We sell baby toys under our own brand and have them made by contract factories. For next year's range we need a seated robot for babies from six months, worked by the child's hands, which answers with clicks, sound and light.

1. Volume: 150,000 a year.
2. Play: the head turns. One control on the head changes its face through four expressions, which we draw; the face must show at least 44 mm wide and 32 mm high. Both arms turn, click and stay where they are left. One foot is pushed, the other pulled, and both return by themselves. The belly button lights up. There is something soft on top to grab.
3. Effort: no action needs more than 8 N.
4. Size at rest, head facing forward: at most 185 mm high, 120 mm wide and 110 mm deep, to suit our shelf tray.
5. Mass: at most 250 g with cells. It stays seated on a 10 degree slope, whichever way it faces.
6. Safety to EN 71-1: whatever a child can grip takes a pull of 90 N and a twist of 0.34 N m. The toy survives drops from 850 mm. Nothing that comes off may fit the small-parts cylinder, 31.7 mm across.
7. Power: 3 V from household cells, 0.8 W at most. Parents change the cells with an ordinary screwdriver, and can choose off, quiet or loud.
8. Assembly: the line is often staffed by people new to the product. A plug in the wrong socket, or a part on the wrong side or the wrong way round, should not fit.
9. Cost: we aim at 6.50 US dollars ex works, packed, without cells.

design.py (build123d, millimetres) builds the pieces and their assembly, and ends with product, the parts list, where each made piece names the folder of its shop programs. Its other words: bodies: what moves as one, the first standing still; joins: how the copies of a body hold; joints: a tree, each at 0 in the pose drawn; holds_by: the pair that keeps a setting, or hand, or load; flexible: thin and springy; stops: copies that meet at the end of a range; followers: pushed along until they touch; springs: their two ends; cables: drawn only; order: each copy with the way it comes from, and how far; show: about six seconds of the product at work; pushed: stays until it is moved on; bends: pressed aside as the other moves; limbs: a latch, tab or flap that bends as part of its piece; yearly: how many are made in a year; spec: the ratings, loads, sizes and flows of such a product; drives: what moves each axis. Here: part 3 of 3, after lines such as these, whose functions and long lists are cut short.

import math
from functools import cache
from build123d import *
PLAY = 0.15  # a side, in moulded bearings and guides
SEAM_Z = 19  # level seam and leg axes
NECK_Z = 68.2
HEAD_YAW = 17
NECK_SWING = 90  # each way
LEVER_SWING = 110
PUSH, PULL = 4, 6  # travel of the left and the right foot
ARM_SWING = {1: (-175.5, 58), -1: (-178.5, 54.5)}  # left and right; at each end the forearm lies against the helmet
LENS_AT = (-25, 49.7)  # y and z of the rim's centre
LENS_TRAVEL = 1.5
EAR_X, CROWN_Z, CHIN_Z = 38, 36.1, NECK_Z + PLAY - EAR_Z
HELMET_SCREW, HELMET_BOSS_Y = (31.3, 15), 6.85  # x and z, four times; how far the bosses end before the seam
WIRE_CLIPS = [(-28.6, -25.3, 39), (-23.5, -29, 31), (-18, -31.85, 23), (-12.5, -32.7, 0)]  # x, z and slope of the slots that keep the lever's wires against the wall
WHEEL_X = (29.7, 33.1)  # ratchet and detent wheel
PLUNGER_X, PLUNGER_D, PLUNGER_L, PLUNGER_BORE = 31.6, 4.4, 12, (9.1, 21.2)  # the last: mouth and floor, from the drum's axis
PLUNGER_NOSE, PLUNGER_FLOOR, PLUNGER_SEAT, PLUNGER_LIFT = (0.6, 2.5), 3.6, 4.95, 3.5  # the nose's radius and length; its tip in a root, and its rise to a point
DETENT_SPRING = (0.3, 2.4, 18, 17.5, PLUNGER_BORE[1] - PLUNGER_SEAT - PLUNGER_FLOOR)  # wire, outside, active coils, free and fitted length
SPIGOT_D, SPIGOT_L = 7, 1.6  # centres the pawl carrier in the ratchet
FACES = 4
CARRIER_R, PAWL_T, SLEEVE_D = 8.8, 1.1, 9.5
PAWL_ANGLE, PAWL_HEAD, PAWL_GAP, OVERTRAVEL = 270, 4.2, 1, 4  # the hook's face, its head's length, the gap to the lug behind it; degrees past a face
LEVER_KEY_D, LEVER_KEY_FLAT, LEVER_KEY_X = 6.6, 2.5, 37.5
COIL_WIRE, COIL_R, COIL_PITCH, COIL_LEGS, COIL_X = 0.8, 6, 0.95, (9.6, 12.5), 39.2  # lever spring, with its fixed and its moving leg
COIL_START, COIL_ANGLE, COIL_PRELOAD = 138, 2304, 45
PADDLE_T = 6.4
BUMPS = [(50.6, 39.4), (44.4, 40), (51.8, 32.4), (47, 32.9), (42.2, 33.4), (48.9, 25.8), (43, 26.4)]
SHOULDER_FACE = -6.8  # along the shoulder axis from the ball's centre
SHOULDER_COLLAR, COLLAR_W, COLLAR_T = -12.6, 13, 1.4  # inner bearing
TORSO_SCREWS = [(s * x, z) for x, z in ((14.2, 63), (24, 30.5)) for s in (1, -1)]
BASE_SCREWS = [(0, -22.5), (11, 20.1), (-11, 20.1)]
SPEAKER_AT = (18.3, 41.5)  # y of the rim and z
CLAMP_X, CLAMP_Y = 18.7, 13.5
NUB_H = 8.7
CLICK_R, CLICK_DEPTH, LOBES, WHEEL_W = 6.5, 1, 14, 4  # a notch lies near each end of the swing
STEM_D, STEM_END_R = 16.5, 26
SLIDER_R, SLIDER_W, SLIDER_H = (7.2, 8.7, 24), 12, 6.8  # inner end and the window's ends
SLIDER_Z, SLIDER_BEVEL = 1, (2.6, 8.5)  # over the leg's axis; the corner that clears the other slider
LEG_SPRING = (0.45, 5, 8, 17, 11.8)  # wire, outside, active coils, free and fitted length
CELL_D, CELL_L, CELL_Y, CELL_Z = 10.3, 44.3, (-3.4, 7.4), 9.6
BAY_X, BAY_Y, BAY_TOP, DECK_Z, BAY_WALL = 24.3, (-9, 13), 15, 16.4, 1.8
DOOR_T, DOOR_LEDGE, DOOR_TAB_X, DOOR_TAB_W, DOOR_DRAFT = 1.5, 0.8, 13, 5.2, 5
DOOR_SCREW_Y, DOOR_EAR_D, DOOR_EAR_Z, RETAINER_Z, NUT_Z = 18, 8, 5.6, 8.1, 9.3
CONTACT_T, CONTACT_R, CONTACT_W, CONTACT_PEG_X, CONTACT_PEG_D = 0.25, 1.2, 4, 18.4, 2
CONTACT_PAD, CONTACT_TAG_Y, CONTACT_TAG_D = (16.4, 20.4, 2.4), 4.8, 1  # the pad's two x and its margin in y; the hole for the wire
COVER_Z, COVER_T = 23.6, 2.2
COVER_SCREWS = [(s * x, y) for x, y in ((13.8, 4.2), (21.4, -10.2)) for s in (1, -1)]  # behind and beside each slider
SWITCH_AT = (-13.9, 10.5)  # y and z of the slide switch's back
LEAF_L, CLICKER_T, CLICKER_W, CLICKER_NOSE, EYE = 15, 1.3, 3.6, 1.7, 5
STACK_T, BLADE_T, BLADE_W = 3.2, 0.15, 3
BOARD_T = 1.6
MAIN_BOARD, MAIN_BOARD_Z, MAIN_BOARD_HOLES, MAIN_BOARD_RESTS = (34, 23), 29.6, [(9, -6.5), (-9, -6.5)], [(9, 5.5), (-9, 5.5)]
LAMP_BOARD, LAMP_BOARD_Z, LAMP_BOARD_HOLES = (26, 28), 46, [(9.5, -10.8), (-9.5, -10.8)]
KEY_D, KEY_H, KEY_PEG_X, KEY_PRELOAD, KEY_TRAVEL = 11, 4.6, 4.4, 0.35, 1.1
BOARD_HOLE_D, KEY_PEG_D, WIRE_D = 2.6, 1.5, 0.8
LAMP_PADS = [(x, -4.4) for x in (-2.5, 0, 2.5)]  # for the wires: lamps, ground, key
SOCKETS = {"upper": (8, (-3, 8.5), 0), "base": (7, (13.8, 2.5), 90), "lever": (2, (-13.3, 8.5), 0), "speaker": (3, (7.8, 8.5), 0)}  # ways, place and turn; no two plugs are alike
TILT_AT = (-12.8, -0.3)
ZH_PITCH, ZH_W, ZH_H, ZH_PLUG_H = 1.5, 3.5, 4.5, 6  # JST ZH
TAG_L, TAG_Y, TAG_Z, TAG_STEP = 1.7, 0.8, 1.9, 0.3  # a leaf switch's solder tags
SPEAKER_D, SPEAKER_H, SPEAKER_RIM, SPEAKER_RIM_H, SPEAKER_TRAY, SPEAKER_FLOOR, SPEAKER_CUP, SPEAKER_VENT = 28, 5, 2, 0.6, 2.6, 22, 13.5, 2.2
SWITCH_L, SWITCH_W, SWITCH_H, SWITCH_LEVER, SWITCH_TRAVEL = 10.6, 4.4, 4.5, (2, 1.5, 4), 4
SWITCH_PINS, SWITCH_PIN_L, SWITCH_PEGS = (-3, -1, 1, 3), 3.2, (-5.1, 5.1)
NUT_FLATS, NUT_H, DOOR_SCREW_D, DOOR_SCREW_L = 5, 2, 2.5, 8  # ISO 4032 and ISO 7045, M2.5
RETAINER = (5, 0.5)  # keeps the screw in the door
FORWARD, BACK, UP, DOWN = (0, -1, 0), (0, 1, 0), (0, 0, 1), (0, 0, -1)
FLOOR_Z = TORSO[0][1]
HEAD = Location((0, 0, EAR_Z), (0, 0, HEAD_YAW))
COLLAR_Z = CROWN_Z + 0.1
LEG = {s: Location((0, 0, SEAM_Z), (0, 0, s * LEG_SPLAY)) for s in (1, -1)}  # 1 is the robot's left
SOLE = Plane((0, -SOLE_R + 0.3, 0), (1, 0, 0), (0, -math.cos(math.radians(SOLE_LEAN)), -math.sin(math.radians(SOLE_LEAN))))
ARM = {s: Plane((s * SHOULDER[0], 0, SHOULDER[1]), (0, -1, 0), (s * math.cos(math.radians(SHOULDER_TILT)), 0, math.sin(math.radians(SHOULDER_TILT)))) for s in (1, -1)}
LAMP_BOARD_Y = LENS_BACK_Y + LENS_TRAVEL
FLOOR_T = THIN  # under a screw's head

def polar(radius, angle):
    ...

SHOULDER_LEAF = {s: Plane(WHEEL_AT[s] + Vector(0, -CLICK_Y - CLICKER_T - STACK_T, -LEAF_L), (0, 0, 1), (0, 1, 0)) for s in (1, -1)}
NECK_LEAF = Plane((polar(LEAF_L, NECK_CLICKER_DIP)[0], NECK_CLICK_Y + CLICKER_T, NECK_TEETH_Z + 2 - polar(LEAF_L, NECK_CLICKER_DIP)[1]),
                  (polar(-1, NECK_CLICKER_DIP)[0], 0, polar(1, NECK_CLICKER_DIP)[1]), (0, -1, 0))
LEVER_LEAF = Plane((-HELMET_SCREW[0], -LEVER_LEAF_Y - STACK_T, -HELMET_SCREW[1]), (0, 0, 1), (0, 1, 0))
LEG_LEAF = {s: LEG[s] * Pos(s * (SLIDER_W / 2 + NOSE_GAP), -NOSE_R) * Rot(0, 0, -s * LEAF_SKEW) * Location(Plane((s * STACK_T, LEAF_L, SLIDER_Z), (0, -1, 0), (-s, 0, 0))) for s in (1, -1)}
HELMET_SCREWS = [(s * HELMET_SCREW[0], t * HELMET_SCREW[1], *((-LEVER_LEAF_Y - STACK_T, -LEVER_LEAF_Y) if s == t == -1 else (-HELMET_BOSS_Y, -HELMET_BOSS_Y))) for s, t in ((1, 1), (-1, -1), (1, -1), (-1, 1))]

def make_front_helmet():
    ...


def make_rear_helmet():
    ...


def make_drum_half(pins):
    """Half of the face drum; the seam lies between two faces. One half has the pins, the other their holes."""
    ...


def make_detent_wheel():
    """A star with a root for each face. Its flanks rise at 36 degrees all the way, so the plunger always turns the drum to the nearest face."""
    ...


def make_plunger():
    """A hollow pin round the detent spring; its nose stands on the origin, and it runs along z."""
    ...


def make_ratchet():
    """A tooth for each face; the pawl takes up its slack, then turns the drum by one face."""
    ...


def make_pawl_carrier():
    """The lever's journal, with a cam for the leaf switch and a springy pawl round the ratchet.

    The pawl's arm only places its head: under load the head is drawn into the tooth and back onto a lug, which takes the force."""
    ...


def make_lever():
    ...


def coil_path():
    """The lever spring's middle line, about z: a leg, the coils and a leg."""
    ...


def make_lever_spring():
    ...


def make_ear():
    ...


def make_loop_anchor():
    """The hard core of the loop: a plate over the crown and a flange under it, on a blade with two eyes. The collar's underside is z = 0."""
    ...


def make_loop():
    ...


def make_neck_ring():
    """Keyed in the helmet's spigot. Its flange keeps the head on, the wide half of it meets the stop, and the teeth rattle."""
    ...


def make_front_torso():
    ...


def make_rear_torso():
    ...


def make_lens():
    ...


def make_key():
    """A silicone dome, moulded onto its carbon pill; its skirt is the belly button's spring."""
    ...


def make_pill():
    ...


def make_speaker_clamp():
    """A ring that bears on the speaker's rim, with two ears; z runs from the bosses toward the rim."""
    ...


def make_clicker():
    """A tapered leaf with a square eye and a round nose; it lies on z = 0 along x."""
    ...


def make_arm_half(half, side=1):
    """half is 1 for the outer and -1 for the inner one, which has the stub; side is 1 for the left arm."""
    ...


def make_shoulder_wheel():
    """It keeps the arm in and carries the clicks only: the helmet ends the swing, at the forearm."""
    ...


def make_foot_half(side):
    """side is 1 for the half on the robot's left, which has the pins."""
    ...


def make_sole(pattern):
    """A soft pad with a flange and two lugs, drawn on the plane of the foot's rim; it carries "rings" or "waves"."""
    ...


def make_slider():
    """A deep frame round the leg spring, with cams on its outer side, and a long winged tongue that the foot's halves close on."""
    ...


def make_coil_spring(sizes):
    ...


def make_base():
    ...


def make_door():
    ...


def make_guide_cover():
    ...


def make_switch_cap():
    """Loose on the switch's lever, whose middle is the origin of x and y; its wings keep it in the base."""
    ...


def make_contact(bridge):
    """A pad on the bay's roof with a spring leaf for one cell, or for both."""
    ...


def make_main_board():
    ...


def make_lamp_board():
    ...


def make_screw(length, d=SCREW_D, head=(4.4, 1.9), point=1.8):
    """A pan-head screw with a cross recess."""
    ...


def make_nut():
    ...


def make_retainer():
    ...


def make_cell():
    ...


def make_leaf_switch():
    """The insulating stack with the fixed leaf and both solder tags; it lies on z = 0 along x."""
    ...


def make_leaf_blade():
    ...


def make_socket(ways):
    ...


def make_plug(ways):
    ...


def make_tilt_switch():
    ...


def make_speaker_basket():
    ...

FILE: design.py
def make_speaker_cone():
    a, g, c = SPEAKER_D / 2 - SPEAKER_RIM, -SPEAKER_RIM_H, SPEAKER_CUP * 0.36
    roll, low = 0.07 * SPEAKER_D, -SPEAKER_TRAY + 0.6
    with BuildPart() as cone:
        with BuildSketch(Plane.XZ):  # rim, roll, cone and dome
            with BuildLine():
                for up in (0, 0.25):
                    Line((a - 0.02, g + up), (a - 0.8, g + up))
                    ThreePointArc((a - 0.8, g + up), (a - 0.8 - roll / 2, g + up + 0.1 * roll), (a - 0.8 - roll, g + up))
                    Line((a - 0.8 - roll, g + up), (c, low + up))
                    ThreePointArc((c, low + up), (c / 2, low + up + 0.19 * c), (0, low + up + 0.25 * c))
                Line((a - 0.02, g), (a - 0.02, g + 0.25))
                Line((0, low + 0.25 * c), (0, low + 0.25 * c + 0.25))
            make_face()
        revolve(axis=Axis.Z)
    return cone.part


def make_speaker_gasket():
    with BuildPart() as gasket:
        Cylinder(SPEAKER_D / 2, SPEAKER_RIM_H, align=(Align.CENTER, Align.CENTER, Align.MAX))
        Cylinder(SPEAKER_D / 2 - SPEAKER_RIM, SPEAKER_RIM_H, align=(Align.CENTER, Align.CENTER, Align.MAX), mode=Mode.SUBTRACT)
    return gasket.part


SPEAKER_PADS = [(s * SPEAKER_CUP * 0.1, -(SPEAKER_FLOOR + SPEAKER_CUP) / 4, -SPEAKER_TRAY - 1.1) for s in (1, -1)]


def make_speaker_terminals():
    wide = (SPEAKER_FLOOR - SPEAKER_CUP) / 2 - 0.6
    with BuildPart() as terminals:
        with Locations((0, SPEAKER_PADS[0][1], -SPEAKER_TRAY - 0.5)):
            Box(SPEAKER_CUP * 0.38, wide, 0.6, align=(Align.CENTER, Align.CENTER, Align.MAX))
        with Locations(*SPEAKER_PADS):
            Cylinder(min(wide, SPEAKER_CUP * 0.2) * 0.4, 0.2, align=(Align.CENTER, Align.CENTER, Align.MAX))  # solder
    return terminals.part


def make_slide_switch_body():
    with BuildPart() as body:
        with Locations((0, 0, SWITCH_H / 2)):
            Box(SWITCH_L - 0.4, SWITCH_W - 0.4, SWITCH_H)
            with Locations((0, 0, 0.4)):
                Box(SWITCH_L, SWITCH_W, SWITCH_H - 0.8)  # steel frame
            with Locations((0, 0, SWITCH_H / 2)):
                Box(SWITCH_LEVER[0] + SWITCH_TRAVEL + 0.2, SWITCH_LEVER[1] + 0.2, 2, mode=Mode.SUBTRACT)
        with Locations(*[(x, 0, 2 - SWITCH_PIN_L) for x in SWITCH_PINS]):
            Box(0.6, 0.4, 4)
        with Locations(*[(x, 0, -1) for x in SWITCH_PEGS]):
            Box(0.3, 1.1, 4)
    return body.part


def make_slide_switch_lever():
    with BuildPart() as lever:  # at the -x end of its travel
        with Locations((-SWITCH_TRAVEL / 2, 0, SWITCH_H - 0.95)):
            Box(*SWITCH_LEVER[:2], SWITCH_LEVER[2] + 0.95, align=(Align.CENTER, Align.CENTER, Align.MIN))
    return lever.part


# ======== Where the copies stand

def driven(at, way):
    """A screw whose head bears at `at` and which is driven along `way`."""
    return Plane(at, z_dir=-Vector(way)).location


def spot(place, *point):
    return tuple((Location(place) * Pos(*point)).position)


def way(place, *direction):
    return tuple(Vector(spot(place, *direction)) - Vector(spot(place, 0, 0, 0)))


DRUM = HEAD * Rot(180 / FACES, 0, 0)
COIL = HEAD * Rot(COIL_START, 0, 0) * Plane((-COIL_X, 0, 0), (0, 1, 0), (-1, 0, 0)).location
LOOP = HEAD * Pos(0, 0, COLLAR_Z)

PLUNGER = HEAD * Location((PLUNGER_X, -PLUNGER_SEAT, 0), (90, 0, 0))
LAMP_BOARD_AT = Plane((0, LAMP_BOARD_Y + BOARD_T, LAMP_BOARD_Z), (1, 0, 0), FORWARD).location
SPEAKER = Plane((0, *SPEAKER_AT), (1, 0, 0), BACK).location
SWITCH = Location((0, *SWITCH_AT), (180, 0, 0))
KEY = LAMP_BOARD_AT * Pos(0, LENS_AT[1] - LAMP_BOARD_Z, BOARD_T)
BOARD_TOP = Pos(0, 0, MAIN_BOARD_Z + BOARD_T)
PLUGS = {name: BOARD_TOP * Location((*at, 0), (0, 0, turn)) for name, (_, at, turn) in SOCKETS.items()}
SPRING_END = {1: SLIDER_R[2] - LEG_SPRING[4], -1: SLIDER_R[1]}  # the inner end of each leg spring
LEAVES = [HEAD * LEVER_LEAF.location, SHOULDER_LEAF[1].location, SHOULDER_LEAF[-1].location, LEG_LEAF[1], LEG_LEAF[-1]]
SHORT_SCREWS = [driven(NECK_LEAF.offset(CLICKER_T).origin, BACK), *(driven((s * CLAMP_X, CLAMP_Y - FLOOR_T, SPEAKER_AT[1]), BACK) for s in (1, -1)),
                *(driven((x, y, COVER_Z + COVER_T), DOWN) for x, y in COVER_SCREWS), *(BOARD_TOP * Pos(x, y) for x, y in MAIN_BOARD_HOLES)]
HELMET_SEATS = [HEAD * driven((x, end + FLOOR_T, z), FORWARD) for x, z, _, end in HELMET_SCREWS]
SHORT_SCREWS += [HELMET_SEATS[0], *HELMET_SEATS[2:], HEAD * driven((FLOOR_T - LEVER_KEY_X, 0, 0), (-1, 0, 0)),
                 *(ARM[s].location * driven((0, 0, SHOULDER_COLLAR - PLAY - WHEEL_W), UP) for s in (1, -1)),
                 *(LAMP_BOARD_AT * driven((x, y, 0), UP) for x, y in LAMP_BOARD_HOLES),
                 *(driven((x, FLOOR_T, z), FORWARD) for x, z in TORSO_SCREWS), *(driven((x, y, SEAM_Z - FLOOR_T), UP) for x, y in BASE_SCREWS)]
LONG_SCREWS = [HELMET_SEATS[1], *(SHOULDER_LEAF[s].offset(STACK_T + CLICKER_T).location for s in (1, -1))]

if __name__ == "__main__":
    pinned_shoe, plain_shoe, slider, leg_spring = make_foot_half(1), make_foot_half(-1), make_slider(), make_coil_spring(LEG_SPRING)
    wheel, clicker, leaf_switch, leaf_blade = make_shoulder_wheel(), make_clicker(), make_leaf_switch(), make_leaf_blade()
    terminal, cell, short_screw, long_screw = make_contact(False), make_cell(), make_screw(7), make_screw(10)
    assembly = Compound(children=[
        Location() * make_base(),  # Base-1
        Location() * make_front_torso(),  # Front torso-1
        Location() * make_rear_torso(),  # Rear torso-1
        Location() * make_door(),  # Battery door-1
        Location() * make_guide_cover(),  # Guide cover-1
        Location() * make_lens(),  # Lens-1
        HEAD * make_front_helmet(),  # Front helmet-1
        HEAD * make_rear_helmet(),  # Rear helmet-1
        DRUM * make_drum_half(True),  # Pinned drum half-1
        DRUM * Rot(180, 0, 0) * make_drum_half(False),  # Plain drum half-1
        HEAD * make_ratchet(),  # Ratchet-1
        HEAD * Rot(0, 0, 180) * make_detent_wheel(),  # Detent wheel-1
        PLUNGER * make_plunger(),  # Plunger-1
        PLUNGER * Pos(0, 0, PLUNGER_FLOOR) * make_coil_spring(DETENT_SPRING),  # Detent spring-1
        HEAD * make_pawl_carrier(),  # Pawl carrier-1
        HEAD * make_lever(),  # Lever-1
        COIL * make_lever_spring(),  # Lever spring-1
        HEAD * make_ear(),  # Ear-1
        LOOP * make_loop(),  # Loop-1
        LOOP * make_loop_anchor(),  # Loop anchor-1
        Rot(0, 0, HEAD_YAW) * make_neck_ring(),  # Neck ring-1
        ARM[1].location * make_arm_half(1),  # Left outer arm-1
        ARM[1].location * make_arm_half(-1),  # Left inner arm-1
        ARM[-1].location * make_arm_half(1, -1),  # Right outer arm-1
        ARM[-1].location * make_arm_half(-1, -1),  # Right inner arm-1
        *[ARM[s].location * wheel for s in (1, -1)],  # Shoulder wheel
        *[at * clicker for at in (*(SHOULDER_LEAF[s].offset(STACK_T).location for s in (1, -1)), NECK_LEAF.location)],  # Clicker
        *[LEG[s] * pinned_shoe for s in (1, -1)],  # Pinned foot half
        *[LEG[s] * plain_shoe for s in (1, -1)],  # Plain foot half
        LEG[1] * SOLE.location * make_sole("rings"),  # Ring sole-1
        LEG[-1] * SOLE.location * make_sole("waves"),  # Wave sole-1
        *[LEG[s] * Location((0, 0, SLIDER_Z), (0, 90 - 90 * s, 0)) * slider for s in (1, -1)],  # Slider
        *[LEG[s] * Location((0, -SPRING_END[s], SLIDER_Z), (90, 0, 0)) * leg_spring for s in (1, -1)],  # Leg spring
        *[at * leaf_switch for at in LEAVES],  # Leaf switch
        *[at * leaf_blade for at in LEAVES],  # Switch blade
        *[Pos(0, y) * terminal for y in CELL_Y],  # Terminal contact
        Location((0, sum(CELL_Y) / 2, 0), (0, 0, 180)) * make_contact(True),  # Bridge contact-1
        *[Location((-s * CELL_L / 2, y, CELL_Z), (0, s * 90, 0)) * cell for s, y in zip((1, -1), CELL_Y)],  # Cell
        SWITCH * make_slide_switch_body(),  # Slide switch-1
        SWITCH * make_slide_switch_lever(),  # Slide switch lever-1
        Pos(-SWITCH_TRAVEL / 2, SWITCH_AT[0]) * make_switch_cap(),  # Switch cap-1
        Pos(0, 0, MAIN_BOARD_Z) * make_main_board(),  # Main board-1
        PLUGS["upper"] * make_socket(SOCKETS["upper"][0]),  # Upper socket-1
        PLUGS["upper"] * make_plug(SOCKETS["upper"][0]),  # Upper plug-1
        PLUGS["base"] * make_socket(SOCKETS["base"][0]),  # Base socket-1
        PLUGS["base"] * make_plug(SOCKETS["base"][0]),  # Base plug-1
        PLUGS["lever"] * make_socket(SOCKETS["lever"][0]),  # Lever socket-1
        PLUGS["lever"] * make_plug(SOCKETS["lever"][0]),  # Lever plug-1
        PLUGS["speaker"] * make_socket(SOCKETS["speaker"][0]),  # Speaker socket-1
        PLUGS["speaker"] * make_plug(SOCKETS["speaker"][0]),  # Speaker plug-1
        BOARD_TOP * Pos(TILT_AT) * make_tilt_switch(),  # Tilt switch-1
        LAMP_BOARD_AT * make_lamp_board(),  # Lamp board-1
        KEY * make_key(),  # Key-1
        KEY * make_pill(),  # Carbon pill-1
        SPEAKER * make_speaker_basket(),  # Speaker basket-1
        SPEAKER * make_speaker_cone(),  # Speaker cone-1
        SPEAKER * make_speaker_gasket(),  # Speaker gasket-1
        SPEAKER * make_speaker_terminals(),  # Speaker terminals-1
        SPEAKER * Pos(0, 0, CLAMP_Y - SPEAKER_AT[0]) * make_speaker_clamp(),  # Speaker clamp-1
        Pos(0, DOOR_SCREW_Y, NUT_Z) * make_nut(),  # Door nut-1
        Pos(0, DOOR_SCREW_Y, RETAINER_Z - RETAINER[1]) * make_retainer(),  # Screw retainer-1
        driven((0, DOOR_SCREW_Y, DOOR_EAR_Z - FLOOR_T), UP) * make_screw(DOOR_SCREW_L, DOOR_SCREW_D, (5, 2.1), 0.3),  # Door screw-1
        *[at * short_screw for at in SHORT_SCREWS],  # Short screw
        *[at * long_screw for at in LONG_SCREWS],  # Long screw
    ])


# ======== The product

def made(name, material, finish, **more):
    return {name: {"folder": name.lower().replace(" ", "_"), "material": material, "finish": finish, **more}}


def copies(name, *numbers):
    return [f"{name}-{n}" for n in numbers]


def put(what, side=None, travel=40, **more):
    return {"put": [what] if isinstance(what, str) else what, **({"from": list(side), "travel": travel} if side else {}), **more}


BLUE, WHITE, ORANGE, NATURAL, POM = "#6cbfd0 plastic", "#f4f3f6 plastic", "#f57c0a plastic", "#e8e6dc plastic", "acetal (POM)"
SPEAKER_NAME = "small loudspeaker 28 x 5, 8 ohm, 0.5 W"
SWITCH_NAME = "slide switch SP3T, 3 positions, 10.6 x 4.4, 2 mm travel, lever 4"
LEAF_NAME = "leaf switch, normally open, 12 V 0.1 A"
EAR_AXIS, HEAD_BACK = way(HEAD, 1, 0, 0), way(HEAD, 0, 1, 0)
SIDES = ((1, "left", 1), (-1, "right", 2))
ARM_PARTS = {s: [f"{name.title()} inner arm-1", f"{name.title()} outer arm-1"] for s, name, _ in SIDES}
ABUSE_PULL, ABUSE_TWIST = 90, 0.34  # N and N m, on whatever a child can grip
ON_BOARD = [*(f"{name.title()} socket-1" for name in SOCKETS), "Tilt switch-1"]
OUT_BACK = [[0, 0, 6], [0, 40, 0]]  # a plug's way, from its socket
ARM_STOPS = {1: (["Left inner arm-1", "Rear helmet-1"], ["Left inner arm-1", "Front helmet-1"]), -1: (["Right inner arm-1", "Rear helmet-1"], ["Right outer arm-1", "Front helmet-1"])}
SOLES = {1: "Ring sole-1", -1: "Wave sole-1"}
RISE_X = 19.3  # where the base's wires come up beside the main board
COIL_TIPS = [spot(COIL, *coil_path()[k] @ end) for k, end in ((0, 0), (-1, 1))]


def wire(colour, leaves, arrives, *points, in_head=0):
    """A stranded wire through points; the first `in_head` of them turn with the head."""
    points = [Vector(p) for p in points]
    runs = [(b - a).normalized() for a, b in zip(points, points[1:])]
    ways = [Vector(leaves), *(a + b for a, b in zip(runs, runs[1:])), Vector(arrives)]
    return {"d": WIRE_D, "finish": f"{colour} plastic",
            "through": [["head" if k < in_head else "torso", tuple(p), tuple(w.normalized())] for k, (p, w) in enumerate(zip(points, ways))]}


def way_of(plug, number):
    """Where a wire leaves its plug."""
    return spot(PLUGS[plug], (number - (SOCKETS[plug][0] + 1) / 2) * ZH_PITCH, 0, ZH_PLUG_H)


def above(point, x=0.0, y=0.0, z=0.0):
    return point[0] + x, point[1] + y, point[2] + z


def tag(leaf, side, back=0.0):
    return spot(leaf, -EYE / 2 - TAG_L + back, side * TAG_Y, TAG_Z + side * TAG_STEP + BLADE_T / 2)


def over_edge(number):
    """A base wire's last stretch: up beside the main board and over into its plug."""
    x, y, z = way_of("base", number)
    r = (RISE_X - x) / 2
    return (RISE_X, y, z - 3), *((x + r + u, y, z + v) for u, v in (polar(r, a) for a in range(0, 181, 30)))


def harness():
    """Four looms, each with a plug of its own and none through a closed hole but the neck's. The last three are plugged in through the open back, the speaker's with the back 30 behind"""
    wires = []
    for k, colour in ((1, "white"), (-1, "black")):
        lane = k * (WIRE_D + 0.2) / 2
        pin = way_of("lever", 1.5 + k / 2)
        head = [spot(HEAD, x, y - lane, z) for x, y, z in ((lane - 31.5, -6, -21.2), (lane - 30.8, -1.3, -22.9), *((x, 0, z) for x, z, _ in WIRE_CLIPS), (-9, 0, -32.7), (-4.6, 0, -34), (-1, 0, -36), (0, 0, -41))]
        wires.append(wire(colour, way(HEAD, 0, 0.7, -0.7), DOWN, tag(LEAVES[0], k), *head, (lane / 2, -lane, 56), (-2.5 + lane, 0.5, 50.5 - lane), (-8 + lane, 5.5 + lane, 48.5), above(pin, 0.6, -0.3, 6.5), pin, in_head=len(head) + 1))
        for s, leaf, number in ((1, LEAVES[1], 7.5), (-1, LEAVES[2], 1.5)):
            start, pin = tag(leaf, k, 0.5), way_of("upper", number + s * k / 2)
            wires.append(wire(colour, (-s, 0.4 * k, 0), DOWN, start, (s * 13, -8.2 + 2 * lane, 33.2), (s * 9.8, -5.5 + lane, 40 - lane), (s * 5.5 - 2 + s * lane, 1, 43.2 - lane), above(pin, 0, -2.2, 4.6), pin))
        for s, leaf, number in ((1, LEAVES[3], 5.5), (-1, LEAVES[4], 3.5)):
            start, rise = tag(leaf, s * k), over_edge(number + k / 2)
            across = [above(start, 0.2, 3, 0.8), (11, 16, 23.4 + lane)] if s > 0 else [above(start, 2.8, 2.6, -0.6), (2, 14.8, 18.2 + lane), (10.5, 15.4, 19.4 + lane)]
            wires.append(wire(colour, way(leaf, -1, 0, 0), DOWN, start, *across, (15.2 + s / 2, 13.6, 25.8 + s + lane), (17.9, 9.7, 28.5 + s + lane), (18.8, rise[0][1] + 1.6, 30.2 + s / 2 + lane), *rise))
        pad, pin = spot(SPEAKER, *above(SPEAKER_PADS[k < 0], z=-0.2)), way_of("speaker", 2 + k)
        x = 5.5 + 2 * lane
        wires.append(wire("yellow" if k > 0 else "green", FORWARD, DOWN, pad, (x - 2, 7, 51.5), *((x, u - 3.4, v + 49) for u, v in (polar(3.2, a) for a in range(90, 271, 45))), above(pin, 0, -4.5, 8.4), above(pin, 0, -0.2, 4), pin))
    for number, (x, z), colour in zip((3, 4, 5), LAMP_PADS, ("red", "black", "white")):
        pin = way_of("upper", number)
        wires.append(wire(colour, BACK, DOWN, spot(LAMP_BOARD_AT, x, z, 0), (x - 1, -5, 44), above(pin, 0, -7.5, 9), above(pin, 0, -1.2, 6), pin))
    common, low, high = (spot(SWITCH, x, 0, -SWITCH_PIN_L) for x in SWITCH_PINS[1:])
    plus, minus = ((CONTACT_PEG_X, y + CONTACT_TAG_Y, DECK_Z + CONTACT_T) for y in CELL_Y)
    notch = lambda x, y: [(x, y, COVER_Z - 2), (x + 0.3, y, COVER_Z + 1.6)]
    wires.append(wire("red", (1, 0, 0.6), DOWN, plus, (23.2, -0.6, 21), (23.2, -3.8, 25.6), (19.4, -7, 26.8), (14, -13, 26.6), (7, -17, 27.8), (2.4, -17.4, 28.4), *notch(-0.9, -17)[::-1], above(common, 0, -0.6, 3.5), common))
    wires.append(wire("black", UP, DOWN, minus, (20, 12.4, 24), (19.6, 9.4, 28.6), *over_edge(7)))
    for start, number, lane, colour in ((low, 1, -0.5, "orange"), (high, 2, 0.5, "blue")):
        rise = over_edge(number)
        wires.append(wire(colour, (-0.3 - lane / 2, -0.3, 1), DOWN, start, *notch(0.2 + lane, -15.6 + lane), (4, -15.2 + lane, 28), (11, -12.4 + lane, 27.4), (16.6 - lane, -7, 27.5), (18.9 - lane, rise[0][1] - 1.2, 29.2), *rise))
    return wires


product = {
    "name": "Seated sensory robot for babies",
    "yearly": 150000,
    "pieces": {
        **made("Base", "ABS", BLUE), **made("Front torso", "ABS", BLUE), **made("Rear torso", "ABS", BLUE), **made("Battery door", "ABS", BLUE),
        **made("Front helmet", "ABS", BLUE), **made("Rear helmet", "ABS", BLUE), **made("Switch cap", "ABS", BLUE),
        **made("Pinned drum half", "ABS", WHITE), **made("Plain drum half", "ABS", WHITE),
        **made("Left outer arm", "ABS", WHITE), **made("Left inner arm", "ABS", WHITE), **made("Right outer arm", "ABS", WHITE), **made("Right inner arm", "ABS", WHITE),
        **made("Pinned foot half", "ABS", ORANGE), **made("Plain foot half", "ABS", ORANGE),
        **made("Lever", "ABS", "#b4bf25 plastic"), **made("Ear", "ABS", "#e4e68c plastic"), **made("Lens", "ABS", "#ecd92a translucent plastic"),  # the lens is clear ABS (MABS)
        **made("Loop", "TPE", "#cc1a1c plastic"), **made("Loop anchor", "ABS", "#cc1a1c plastic"), **made("Ring sole", "TPE", "#c3c93a plastic"), **made("Wave sole", "TPE", "#cf2b35 plastic"),
        **made("Guide cover", "ABS", NATURAL), **made("Speaker clamp", "ABS", NATURAL), **made("Key", "silicone", "#c8c8c8 plastic"), **made("Plunger", "PA6", NATURAL),
        **made("Ratchet", POM, NATURAL), **made("Detent wheel", POM, NATURAL), **made("Pawl carrier", POM, NATURAL), **made("Neck ring", POM, NATURAL),
        **made("Shoulder wheel", POM, NATURAL), **made("Slider", POM, NATURAL), **made("Clicker", POM, NATURAL, flexible=True),
        **made("Lever spring", "spring steel", "steel", flexible=True), **made("Leg spring", "spring steel", "steel"), **made("Detent spring", "spring steel", "steel"),
        **made("Terminal contact", "spring steel", "nickel", flexible=True), **made("Bridge contact", "spring steel", "nickel", flexible=True),
        **made("Main board", "FR4", "green"), **made("Lamp board", "FR4", "green"),
        "Leaf switch": {"bought": LEAF_NAME, "material": "pa6", "finish": "black plastic", "grams": 0.2},
        "Switch blade": {"bought": LEAF_NAME, "material": "phosphor bronze", "finish": "phosphor bronze", "grams": 0.06, "flexible": True},
        # The slide switch is shut in a pocket by the guide cover, with wires soldered to its pins in place of a board
        "Slide switch": {"bought": SWITCH_NAME, "material": "zinc steel", "finish": "zinc steel", "grams": 0.46},
        "Slide switch lever": {"bought": SWITCH_NAME, "material": "pom", "finish": "black plastic", "grams": 0.04},
        # The leads of the tilt switch and the pins of the headers pass through the main board, and are left off
        "Tilt switch": {"bought": "ball tilt switch SW-520D, 12 V 20 mA", "material": "brass", "finish": "black plastic", "grams": 0.7},
        **{f"{name.title()} socket": {"bought": f"JST ZH header B{ways}B-ZR, 1 A", "material": "pa6", "finish": NATURAL, "grams": round(0.025 * (ways + 1), 2)} for name, (ways, _, _) in SOCKETS.items()},
        **{f"{name.title()} plug": {"bought": f"JST ZH plug ZHR-{ways}, 1 A", "material": "pa6", "finish": WHITE, "grams": round(0.02 * (ways + 1), 2)} for name, (ways, _, _) in SOCKETS.items()},
        "Carbon pill": {"bought": "conductive carbon pill for keypads, 3 x 0.5, 100 ohm at most", "material": "silicone", "finish": "black rubber", "grams": 0.004},
        "Speaker basket": {"bought": SPEAKER_NAME, "material": "zinc steel", "finish": "zinc steel", "grams": 5.2},
        "Speaker cone": {"bought": SPEAKER_NAME, "material": "paper or polyester film", "finish": "black", "grams": 0.16, "flexible": True},
        "Speaker gasket": {"bought": SPEAKER_NAME, "material": "grey board", "finish": "grey", "grams": 0.08},
        "Speaker terminals": {"bought": SPEAKER_NAME, "material": "epoxy board with solder pads", "finish": "green", "grams": 0.03},
        "Screw retainer": {"bought": "push-on retaining washer for M2.5, nylon, 5 x 0.5", "material": "pa6", "finish": NATURAL, "grams": 0.01},
        "Cell": {"bought": "CELL AAA"}, "Door nut": {"bought": "ISO4032 M2.5"}, "Door screw": {"bought": "ISO7045 M2.5x8"},
        "Short screw": {"bought": "TAPPING 2.3x7"}, "Long screw": {"bought": "TAPPING 2.3x10"},
    },
    "bodies": {
        "torso": ["Base-1"],
        "head": ["Front helmet-1", "Rear helmet-1", "Ear-1", "Loop-1", "Loop anchor-1", "Neck ring-1", "Detent spring-1", "Leaf switch-1", "Switch blade-1", "Lever spring-1", "Long screw-1", *copies("Short screw", 10, 11, 12)],
        "lever": ["Lever-1", "Pawl carrier-1", "Short screw-13"],
        "drum": ["Pinned drum half-1", "Plain drum half-1", "Ratchet-1", "Detent wheel-1"],
        **{f"{name} arm": [*ARM_PARTS[s], f"Shoulder wheel-{n}", f"Short screw-{13 + n}"] for s, name, n in SIDES},
        **{f"{name} leg": [f"Pinned foot half-{n}", f"Plain foot half-{n}", SOLES[s], f"Slider-{n}"] for s, name, n in SIDES},
        "plunger": ["Plunger-1"],
        "button": ["Lens-1"],
        "switch": ["Slide switch lever-1", "Switch cap-1"],
    },
    "joins": [
        # Ultrasonic welds: the half with the pins carries the energy directors
        ["Pinned drum half-1", "Plain drum half-1", "weld"], *([*ARM_PARTS[s], "weld"] for s in (1, -1)), *([f"Pinned foot half-{n}", f"Plain foot half-{n}", "weld"] for n in (1, 2)),
        ["Loop-1", "Loop anchor-1", "overmould"], ["Key-1", "Carbon pill-1", "overmould"],
        ["Screw retainer-1", "Door screw-1", "press"],  # its bore grips between the threads
        *([leaf, "Base-1", "press"] for leaf in copies("Leaf switch", 4, 5)),
        *([part, "Main board-1", "solder"] for part in ON_BOARD),
        *([f"{name.title()} plug-1", f"{name.title()} socket-1", "press"] for name in SOCKETS),  # held by their contacts and friction lock, and pulled out by hand
    ],
    "joints": [
        {"name": "neck", "type": "hinge", "on": "torso", "moves": "head", "at": [0, 0, NECK_Z], "axis": UP, "range": [-NECK_SWING - HEAD_YAW, NECK_SWING - HEAD_YAW], "holds_by": ["Clicker-3", "Neck ring-1"]},
        {"name": "lever", "type": "hinge", "on": "head", "moves": "lever", "at": spot(HEAD, -EAR_X, 0, 0), "axis": EAR_AXIS, "range": [0, LEVER_SWING]},
        {"name": "faces", "type": "hinge", "on": "head", "moves": "drum", "at": spot(HEAD, 0, 0, 0), "axis": EAR_AXIS, "holds_by": ["Plunger-1", "Detent wheel-1"]},
        {"name": "detent", "type": "slide", "on": "head", "moves": "plunger", "at": spot(PLUNGER, 0, 0, PLUNGER_L / 2), "axis": way(PLUNGER, 0, 0, 1), "range": [0, PLUNGER_LIFT]},
        *({"name": f"{name} shoulder", "type": "hinge", "on": "torso", "moves": f"{name} arm", "at": spot(ARM[s], 0, 0, SHOULDER_FACE), "axis": way(ARM[s], 0, 0, -s), "range": ARM_SWING[s],
           "holds_by": [f"Clicker-{n}", f"Shoulder wheel-{n}"]} for s, name, n in SIDES),
        {"name": "push foot", "type": "slide", "on": "torso", "moves": "left leg", "at": spot(LEG[1], 0, -STEM_END_R, 0), "axis": way(LEG[1], 0, 1, 0), "range": [0, PUSH]},
        {"name": "pull foot", "type": "slide", "on": "torso", "moves": "right leg", "at": spot(LEG[-1], 0, -STEM_END_R, 0), "axis": way(LEG[-1], 0, -1, 0), "range": [0, PULL]},
        {"name": "belly", "type": "slide", "on": "torso", "moves": "button", "at": [0, *LENS_AT], "axis": BACK, "range": [0, LENS_TRAVEL]},
        {"name": "power", "type": "slide", "on": "torso", "moves": "switch", "at": [0, *SWITCH_AT], "axis": [1, 0, 0], "range": [0, SWITCH_TRAVEL], "holds_by": ["Slide switch lever-1", "Slide switch-1"]},
    ],
    "stops": [
        *({"joint": "neck", "at": s * NECK_SWING - HEAD_YAW, "between": ["Neck ring-1", "Rear torso-1"]} for s in (1, -1)),
        *({"joint": "lever", "at": at, "between": ["Lever-1", "Front helmet-1"]} for at in (0, LEVER_SWING)),
        *({"joint": f"{name} shoulder", "at": at, "between": pair} for s, name, _ in SIDES for at, pair in zip(ARM_SWING[s], ARM_STOPS[s])),
        {"joint": "push foot", "at": 0, "between": ["Slider-1", "Base-1"]}, {"joint": "push foot", "at": PUSH, "between": ["Pinned foot half-1", "Base-1"]},
        *({"joint": "pull foot", "at": at, "between": ["Slider-2", "Base-1"]} for at in (0, PULL)),
        {"joint": "belly", "at": 0, "between": ["Lens-1", "Front torso-1"]}, {"joint": "belly", "at": LENS_TRAVEL, "between": ["Lens-1", "Lamp board-1"]},
    ],
    # The whole arm bends, over 150 degrees
    "limbs": [{"name": "pawl", "of": "Pawl carrier-1", "box": [[-WHEEL_X[1], -PAWL_HEAD - PAWL_GAP / 2, -10], [-WHEEL_X[0], 10, -SPIGOT_D / 2 - 0.1]], "at": spot(HEAD, -HELMET_SCREW[0], *polar(CARRIER_R - PAWL_T / 2, 334)), "axis": EAR_AXIS, "range": [0, 9]}],
    "followers": [{"joint": "faces", "between": ["Ratchet-1", "pawl"], "pushed": True}, {"joint": "detent", "between": ["Plunger-1", "Detent wheel-1"], "toward": -1}],
    "bends": [
        ["Clicker-1", "Shoulder wheel-1"], ["Clicker-2", "Shoulder wheel-2"], ["Clicker-3", "Neck ring-1"],
        ["Switch blade-1", "Pawl carrier-1"], ["Switch blade-2", "Clicker-1"], ["Switch blade-3", "Clicker-2"], ["Switch blade-4", "Slider-1"], ["Switch blade-5", "Slider-2"],
    ],
    "springs": [
        {"copy": "Lever spring-1", "from": ["head", COIL_TIPS[0]], "to": ["lever", COIL_TIPS[1]]},
        {"copy": "Detent spring-1", "from": ["head", spot(PLUNGER, 0, 0, PLUNGER_FLOOR + DETENT_SPRING[4])], "to": ["plunger", spot(PLUNGER, 0, 0, PLUNGER_FLOOR)]},
        {"copy": "Leg spring-1", "from": ["torso", spot(LEG[1], 0, -SPRING_END[1], SLIDER_Z)], "to": ["left leg", spot(LEG[1], 0, -SLIDER_R[2], SLIDER_Z)]},
        {"copy": "Leg spring-2", "from": ["torso", spot(LEG[-1], 0, -SPRING_END[-1] - LEG_SPRING[4], SLIDER_Z)], "to": ["right leg", spot(LEG[-1], 0, -SPRING_END[-1], SLIDER_Z)]},
        {"copy": "Key-1", "from": ["torso", [0, LAMP_BOARD_Y, LENS_AT[1]]], "to": ["button", [0, LAMP_BOARD_Y - KEY_H, LENS_AT[1]]]},
    ],
    "drives": [],  # the child moves every axis
    # One rail: 3 V from two AAA cells, 0.27 A at most. Plus runs to the slide switch's common; its low and high throws and the minus reach ways 1, 2 and 7 of the base plug.
    # On the main board a resettable fuse of 0.35 A lies in the cells' return, and a diode in each throw blocks reversed cells. The controller reads the high throw against a bleed of 4k7, which drains the diode's leak.
    # Base plug: pulled foot 3-4, pushed foot 5-6. Upper plug: right arm 1-2, lamps 3, ground 4, belly key 5, left arm 7-8. Lever plug: 1-2, through the neck. Speaker plug: 1 and 3.
    # Each switch pulls an input of the controller to ground; an input that stays closed loses the chip's pull-up in sleep. The tilt switch on the main board opens upside down, and a pull-up of 470k then wakes the controller. Transistors drive the speaker (0.23 A) and the lamps (0.025 A).
    "cables": harness(),
    "order": [
        {"group": "drum", "steps": [put("Pinned drum half-1"), put(["Ratchet-1", "Detent wheel-1"], way(DRUM, 0, 1, 0)), put("Plain drum half-1", way(DRUM, 0, 1, 0)), put("Pawl carrier-1", way(HEAD, -1, 0, 0))]},
        # The spring is wound in the open hub, by its fixed leg, which is hooked behind the parking post
        {"group": "lever", "steps": [put("Lever-1"), put("Lever spring-1", EAR_AXIS)]},
        {"group": "loop", "steps": [put("Loop anchor-1"), put("Loop-1", UP)]},  # moulded over it
        {"group": "head", "steps": [
            put("Front helmet-1"), put(["Leaf switch-1", "Switch blade-1"], HEAD_BACK), put("Detent spring-1", HEAD_BACK), put("Plunger-1", HEAD_BACK),
            put("@drum", HEAD_BACK, 70), put("@lever", way(HEAD, -1, 0, 0)), put("Short screw-13", EAR_AXIS, 90),  # driven through the drum, which the fixture holds down
            put(["Ear-1", "Neck ring-1"], HEAD_BACK), put("@loop", HEAD_BACK), put("Rear helmet-1", HEAD_BACK, 50), put(["Long screw-1", *copies("Short screw", 10, 11, 12)], HEAD_BACK)]},
        *({"group": f"{name} arm", "steps": [put(ARM_PARTS[s][0]), put(ARM_PARTS[s][1], way(ARM[s], 0, 0, 1)), put(f"Shoulder wheel-{n}", way(ARM[s], 0, 0, -1)), put(f"Short screw-{13 + n}", way(ARM[s], 0, 0, -1))]}
          for s, name, n in SIDES),
        {"group": "back", "steps": [
            put("Rear torso-1"), put(["Speaker basket-1", "Speaker cone-1", "Speaker gasket-1", "Speaker terminals-1"], FORWARD), put("Speaker clamp-1", FORWARD), put("Clicker-3", FORWARD),
            put(copies("Short screw", 1, 2, 3), FORWARD)]},
        {"group": "key", "steps": [put("Carbon pill-1"), put("Key-1", FORWARD)]},  # moulded onto it
        {"group": "lamps", "steps": [put("Lamp board-1"), put("@key", FORWARD)]},
        {"group": "chest", "steps": [
            put("Front torso-1"), put("Lens-1", BACK), put("@lamps", BACK), put(copies("Short screw", 16, 17), BACK),
            *(put([f"Leaf switch-{n}", f"Switch blade-{n}"], BACK) for n in (2, 3)), put(copies("Clicker", 1, 2), BACK), put(copies("Long screw", 2, 3), BACK)]},
        *({"group": f"{name} leg", "steps": [put(f"Pinned foot half-{n}"), put([SOLES[s], f"Slider-{n}"], way(LEG[s], -1, 0, 0)), put(f"Plain foot half-{n}", way(LEG[s], -1, 0, 0))]} for s, name, n in SIDES),
        {"group": "board", "steps": [put("Main board-1"), put(ON_BOARD, UP)]},
        put("Base-1"), put(["Door nut-1", "Bridge contact-1", *copies("Terminal contact", 1, 2), "Switch cap-1"], UP), put(["Slide switch-1", "Slide switch lever-1"], UP),
        put("@left leg", UP), put("@right leg", UP), put(copies("Leg spring", 1, 2), UP), *(put([f"Leaf switch-{n}", f"Switch blade-{n}"], UP) for n in (4, 5)),
        put("Guide cover-1", UP), put(copies("Short screw", 4, 5, 6, 7), UP), put("@board", UP), put(copies("Short screw", 8, 9), UP), put("Base plug-1", UP),
        put("@chest", UP, 50), put("Short screw-22", DOWN),
        # From here the toy lies on its chest, with its back open
        *(put(f"@{name} arm", path=[[0, 7.5, 0], way(ARM[s], 0, 0, 30)]) for s, name, _ in SIDES), put("@head", BACK, 90),
        *(put(f"{name} plug-1", path=OUT_BACK) for name in ("Upper", "Lever", "Speaker")),
        put("@back", BACK, 50), put(copies("Short screw", 18, 19, 20, 21), BACK), put(copies("Short screw", 23, 24), DOWN), put([*copies("Cell", 1, 2), "Screw retainer-1"], DOWN),
        put("Battery door-1", path=[[0, 3, -1.4], [0, 0, -30]], turn={"at": [0, BAY_Y[0] - DOOR_LEDGE, FLOOR_Z], "axis": [1, 0, 0], "angle": -25}), put("Door screw-1", DOWN),
    ],
    "show": [
        {"move": {"power": SWITCH_TRAVEL, "neck": -60, "left shoulder": 26, "right shoulder": -129}, "seconds": 1},
        {"move": {"neck": 0, "left shoulder": -129, "right shoulder": 26}, "seconds": 1},
        {"move": {"lever": LEVER_SWING}, "light": True, "seconds": 1},
        {"move": {"lever": 78, "faces": 90}, "seconds": 0.2, "steady": True},
        {"move": {"lever": 40, "pawl": 9}, "seconds": 0.2, "steady": True},
        {"move": {"lever": 9}, "seconds": 0.2, "steady": True},
        {"move": {"lever": 0, "pawl": 0}, "seconds": 0.1, "steady": True},
        {"move": {"left shoulder": 0, "right shoulder": 0}, "seconds": 0.5},
        {"move": {"push foot": PUSH, "pull foot": PULL, "belly": LENS_TRAVEL}, "light": True, "seconds": 0.8},
        {"move": {"push foot": 0, "pull foot": 0, "belly": 0, "neck": 45}, "seconds": 0.8},
        {"move": {"neck": 0}, "seconds": 0.7},
    ],
    "spec": {
        "size": [105, None, 165], "grams": 220, "volts": 3, "watts": 0.8,
        "work": [{"drive": "lever", "by": "finger", "out": "faces", "travel": 360 / FACES, "newtons": 20}],
        "loads": [
            {"on": "Loop-1", "newtons": ABUSE_PULL, "way": UP}, {"on": "Ear-1", "newtons": ABUSE_PULL, "way": EAR_AXIS}, {"joint": "belly", "newtons": ABUSE_PULL},
            {"on": ARM_PARTS[1][1], "newtons": ABUSE_PULL, "way": way(ARM[1], 0, 0, 1), "at": spot(ARM[1], 0, 0, NUB_H)},  # the right arm is its mirror, but for the stub
            *({"joint": joint, "newtons": ABUSE_PULL} for joint in ("push foot", "pull foot")),
            {"on": "Lever-1", "newtons": ABUSE_PULL, "way": HEAD_BACK, "at": spot(HEAD, -BUMPS[1][0], -PADDLE_T / 2, BUMPS[1][1])},
            {"on": SOLES[1], "newtons": ABUSE_PULL, "way": way(LEG[1], 0, 1, 0)}, {"on": "Pinned foot half-2", "newtons": ABUSE_PULL, "way": way(LEG[-1], -1, 0, 0)},
            *({"joint": joint, "newton_metres": ABUSE_TWIST} for joint in ("neck", "lever", "left shoulder", "right shoulder")),
        ],
    },
}
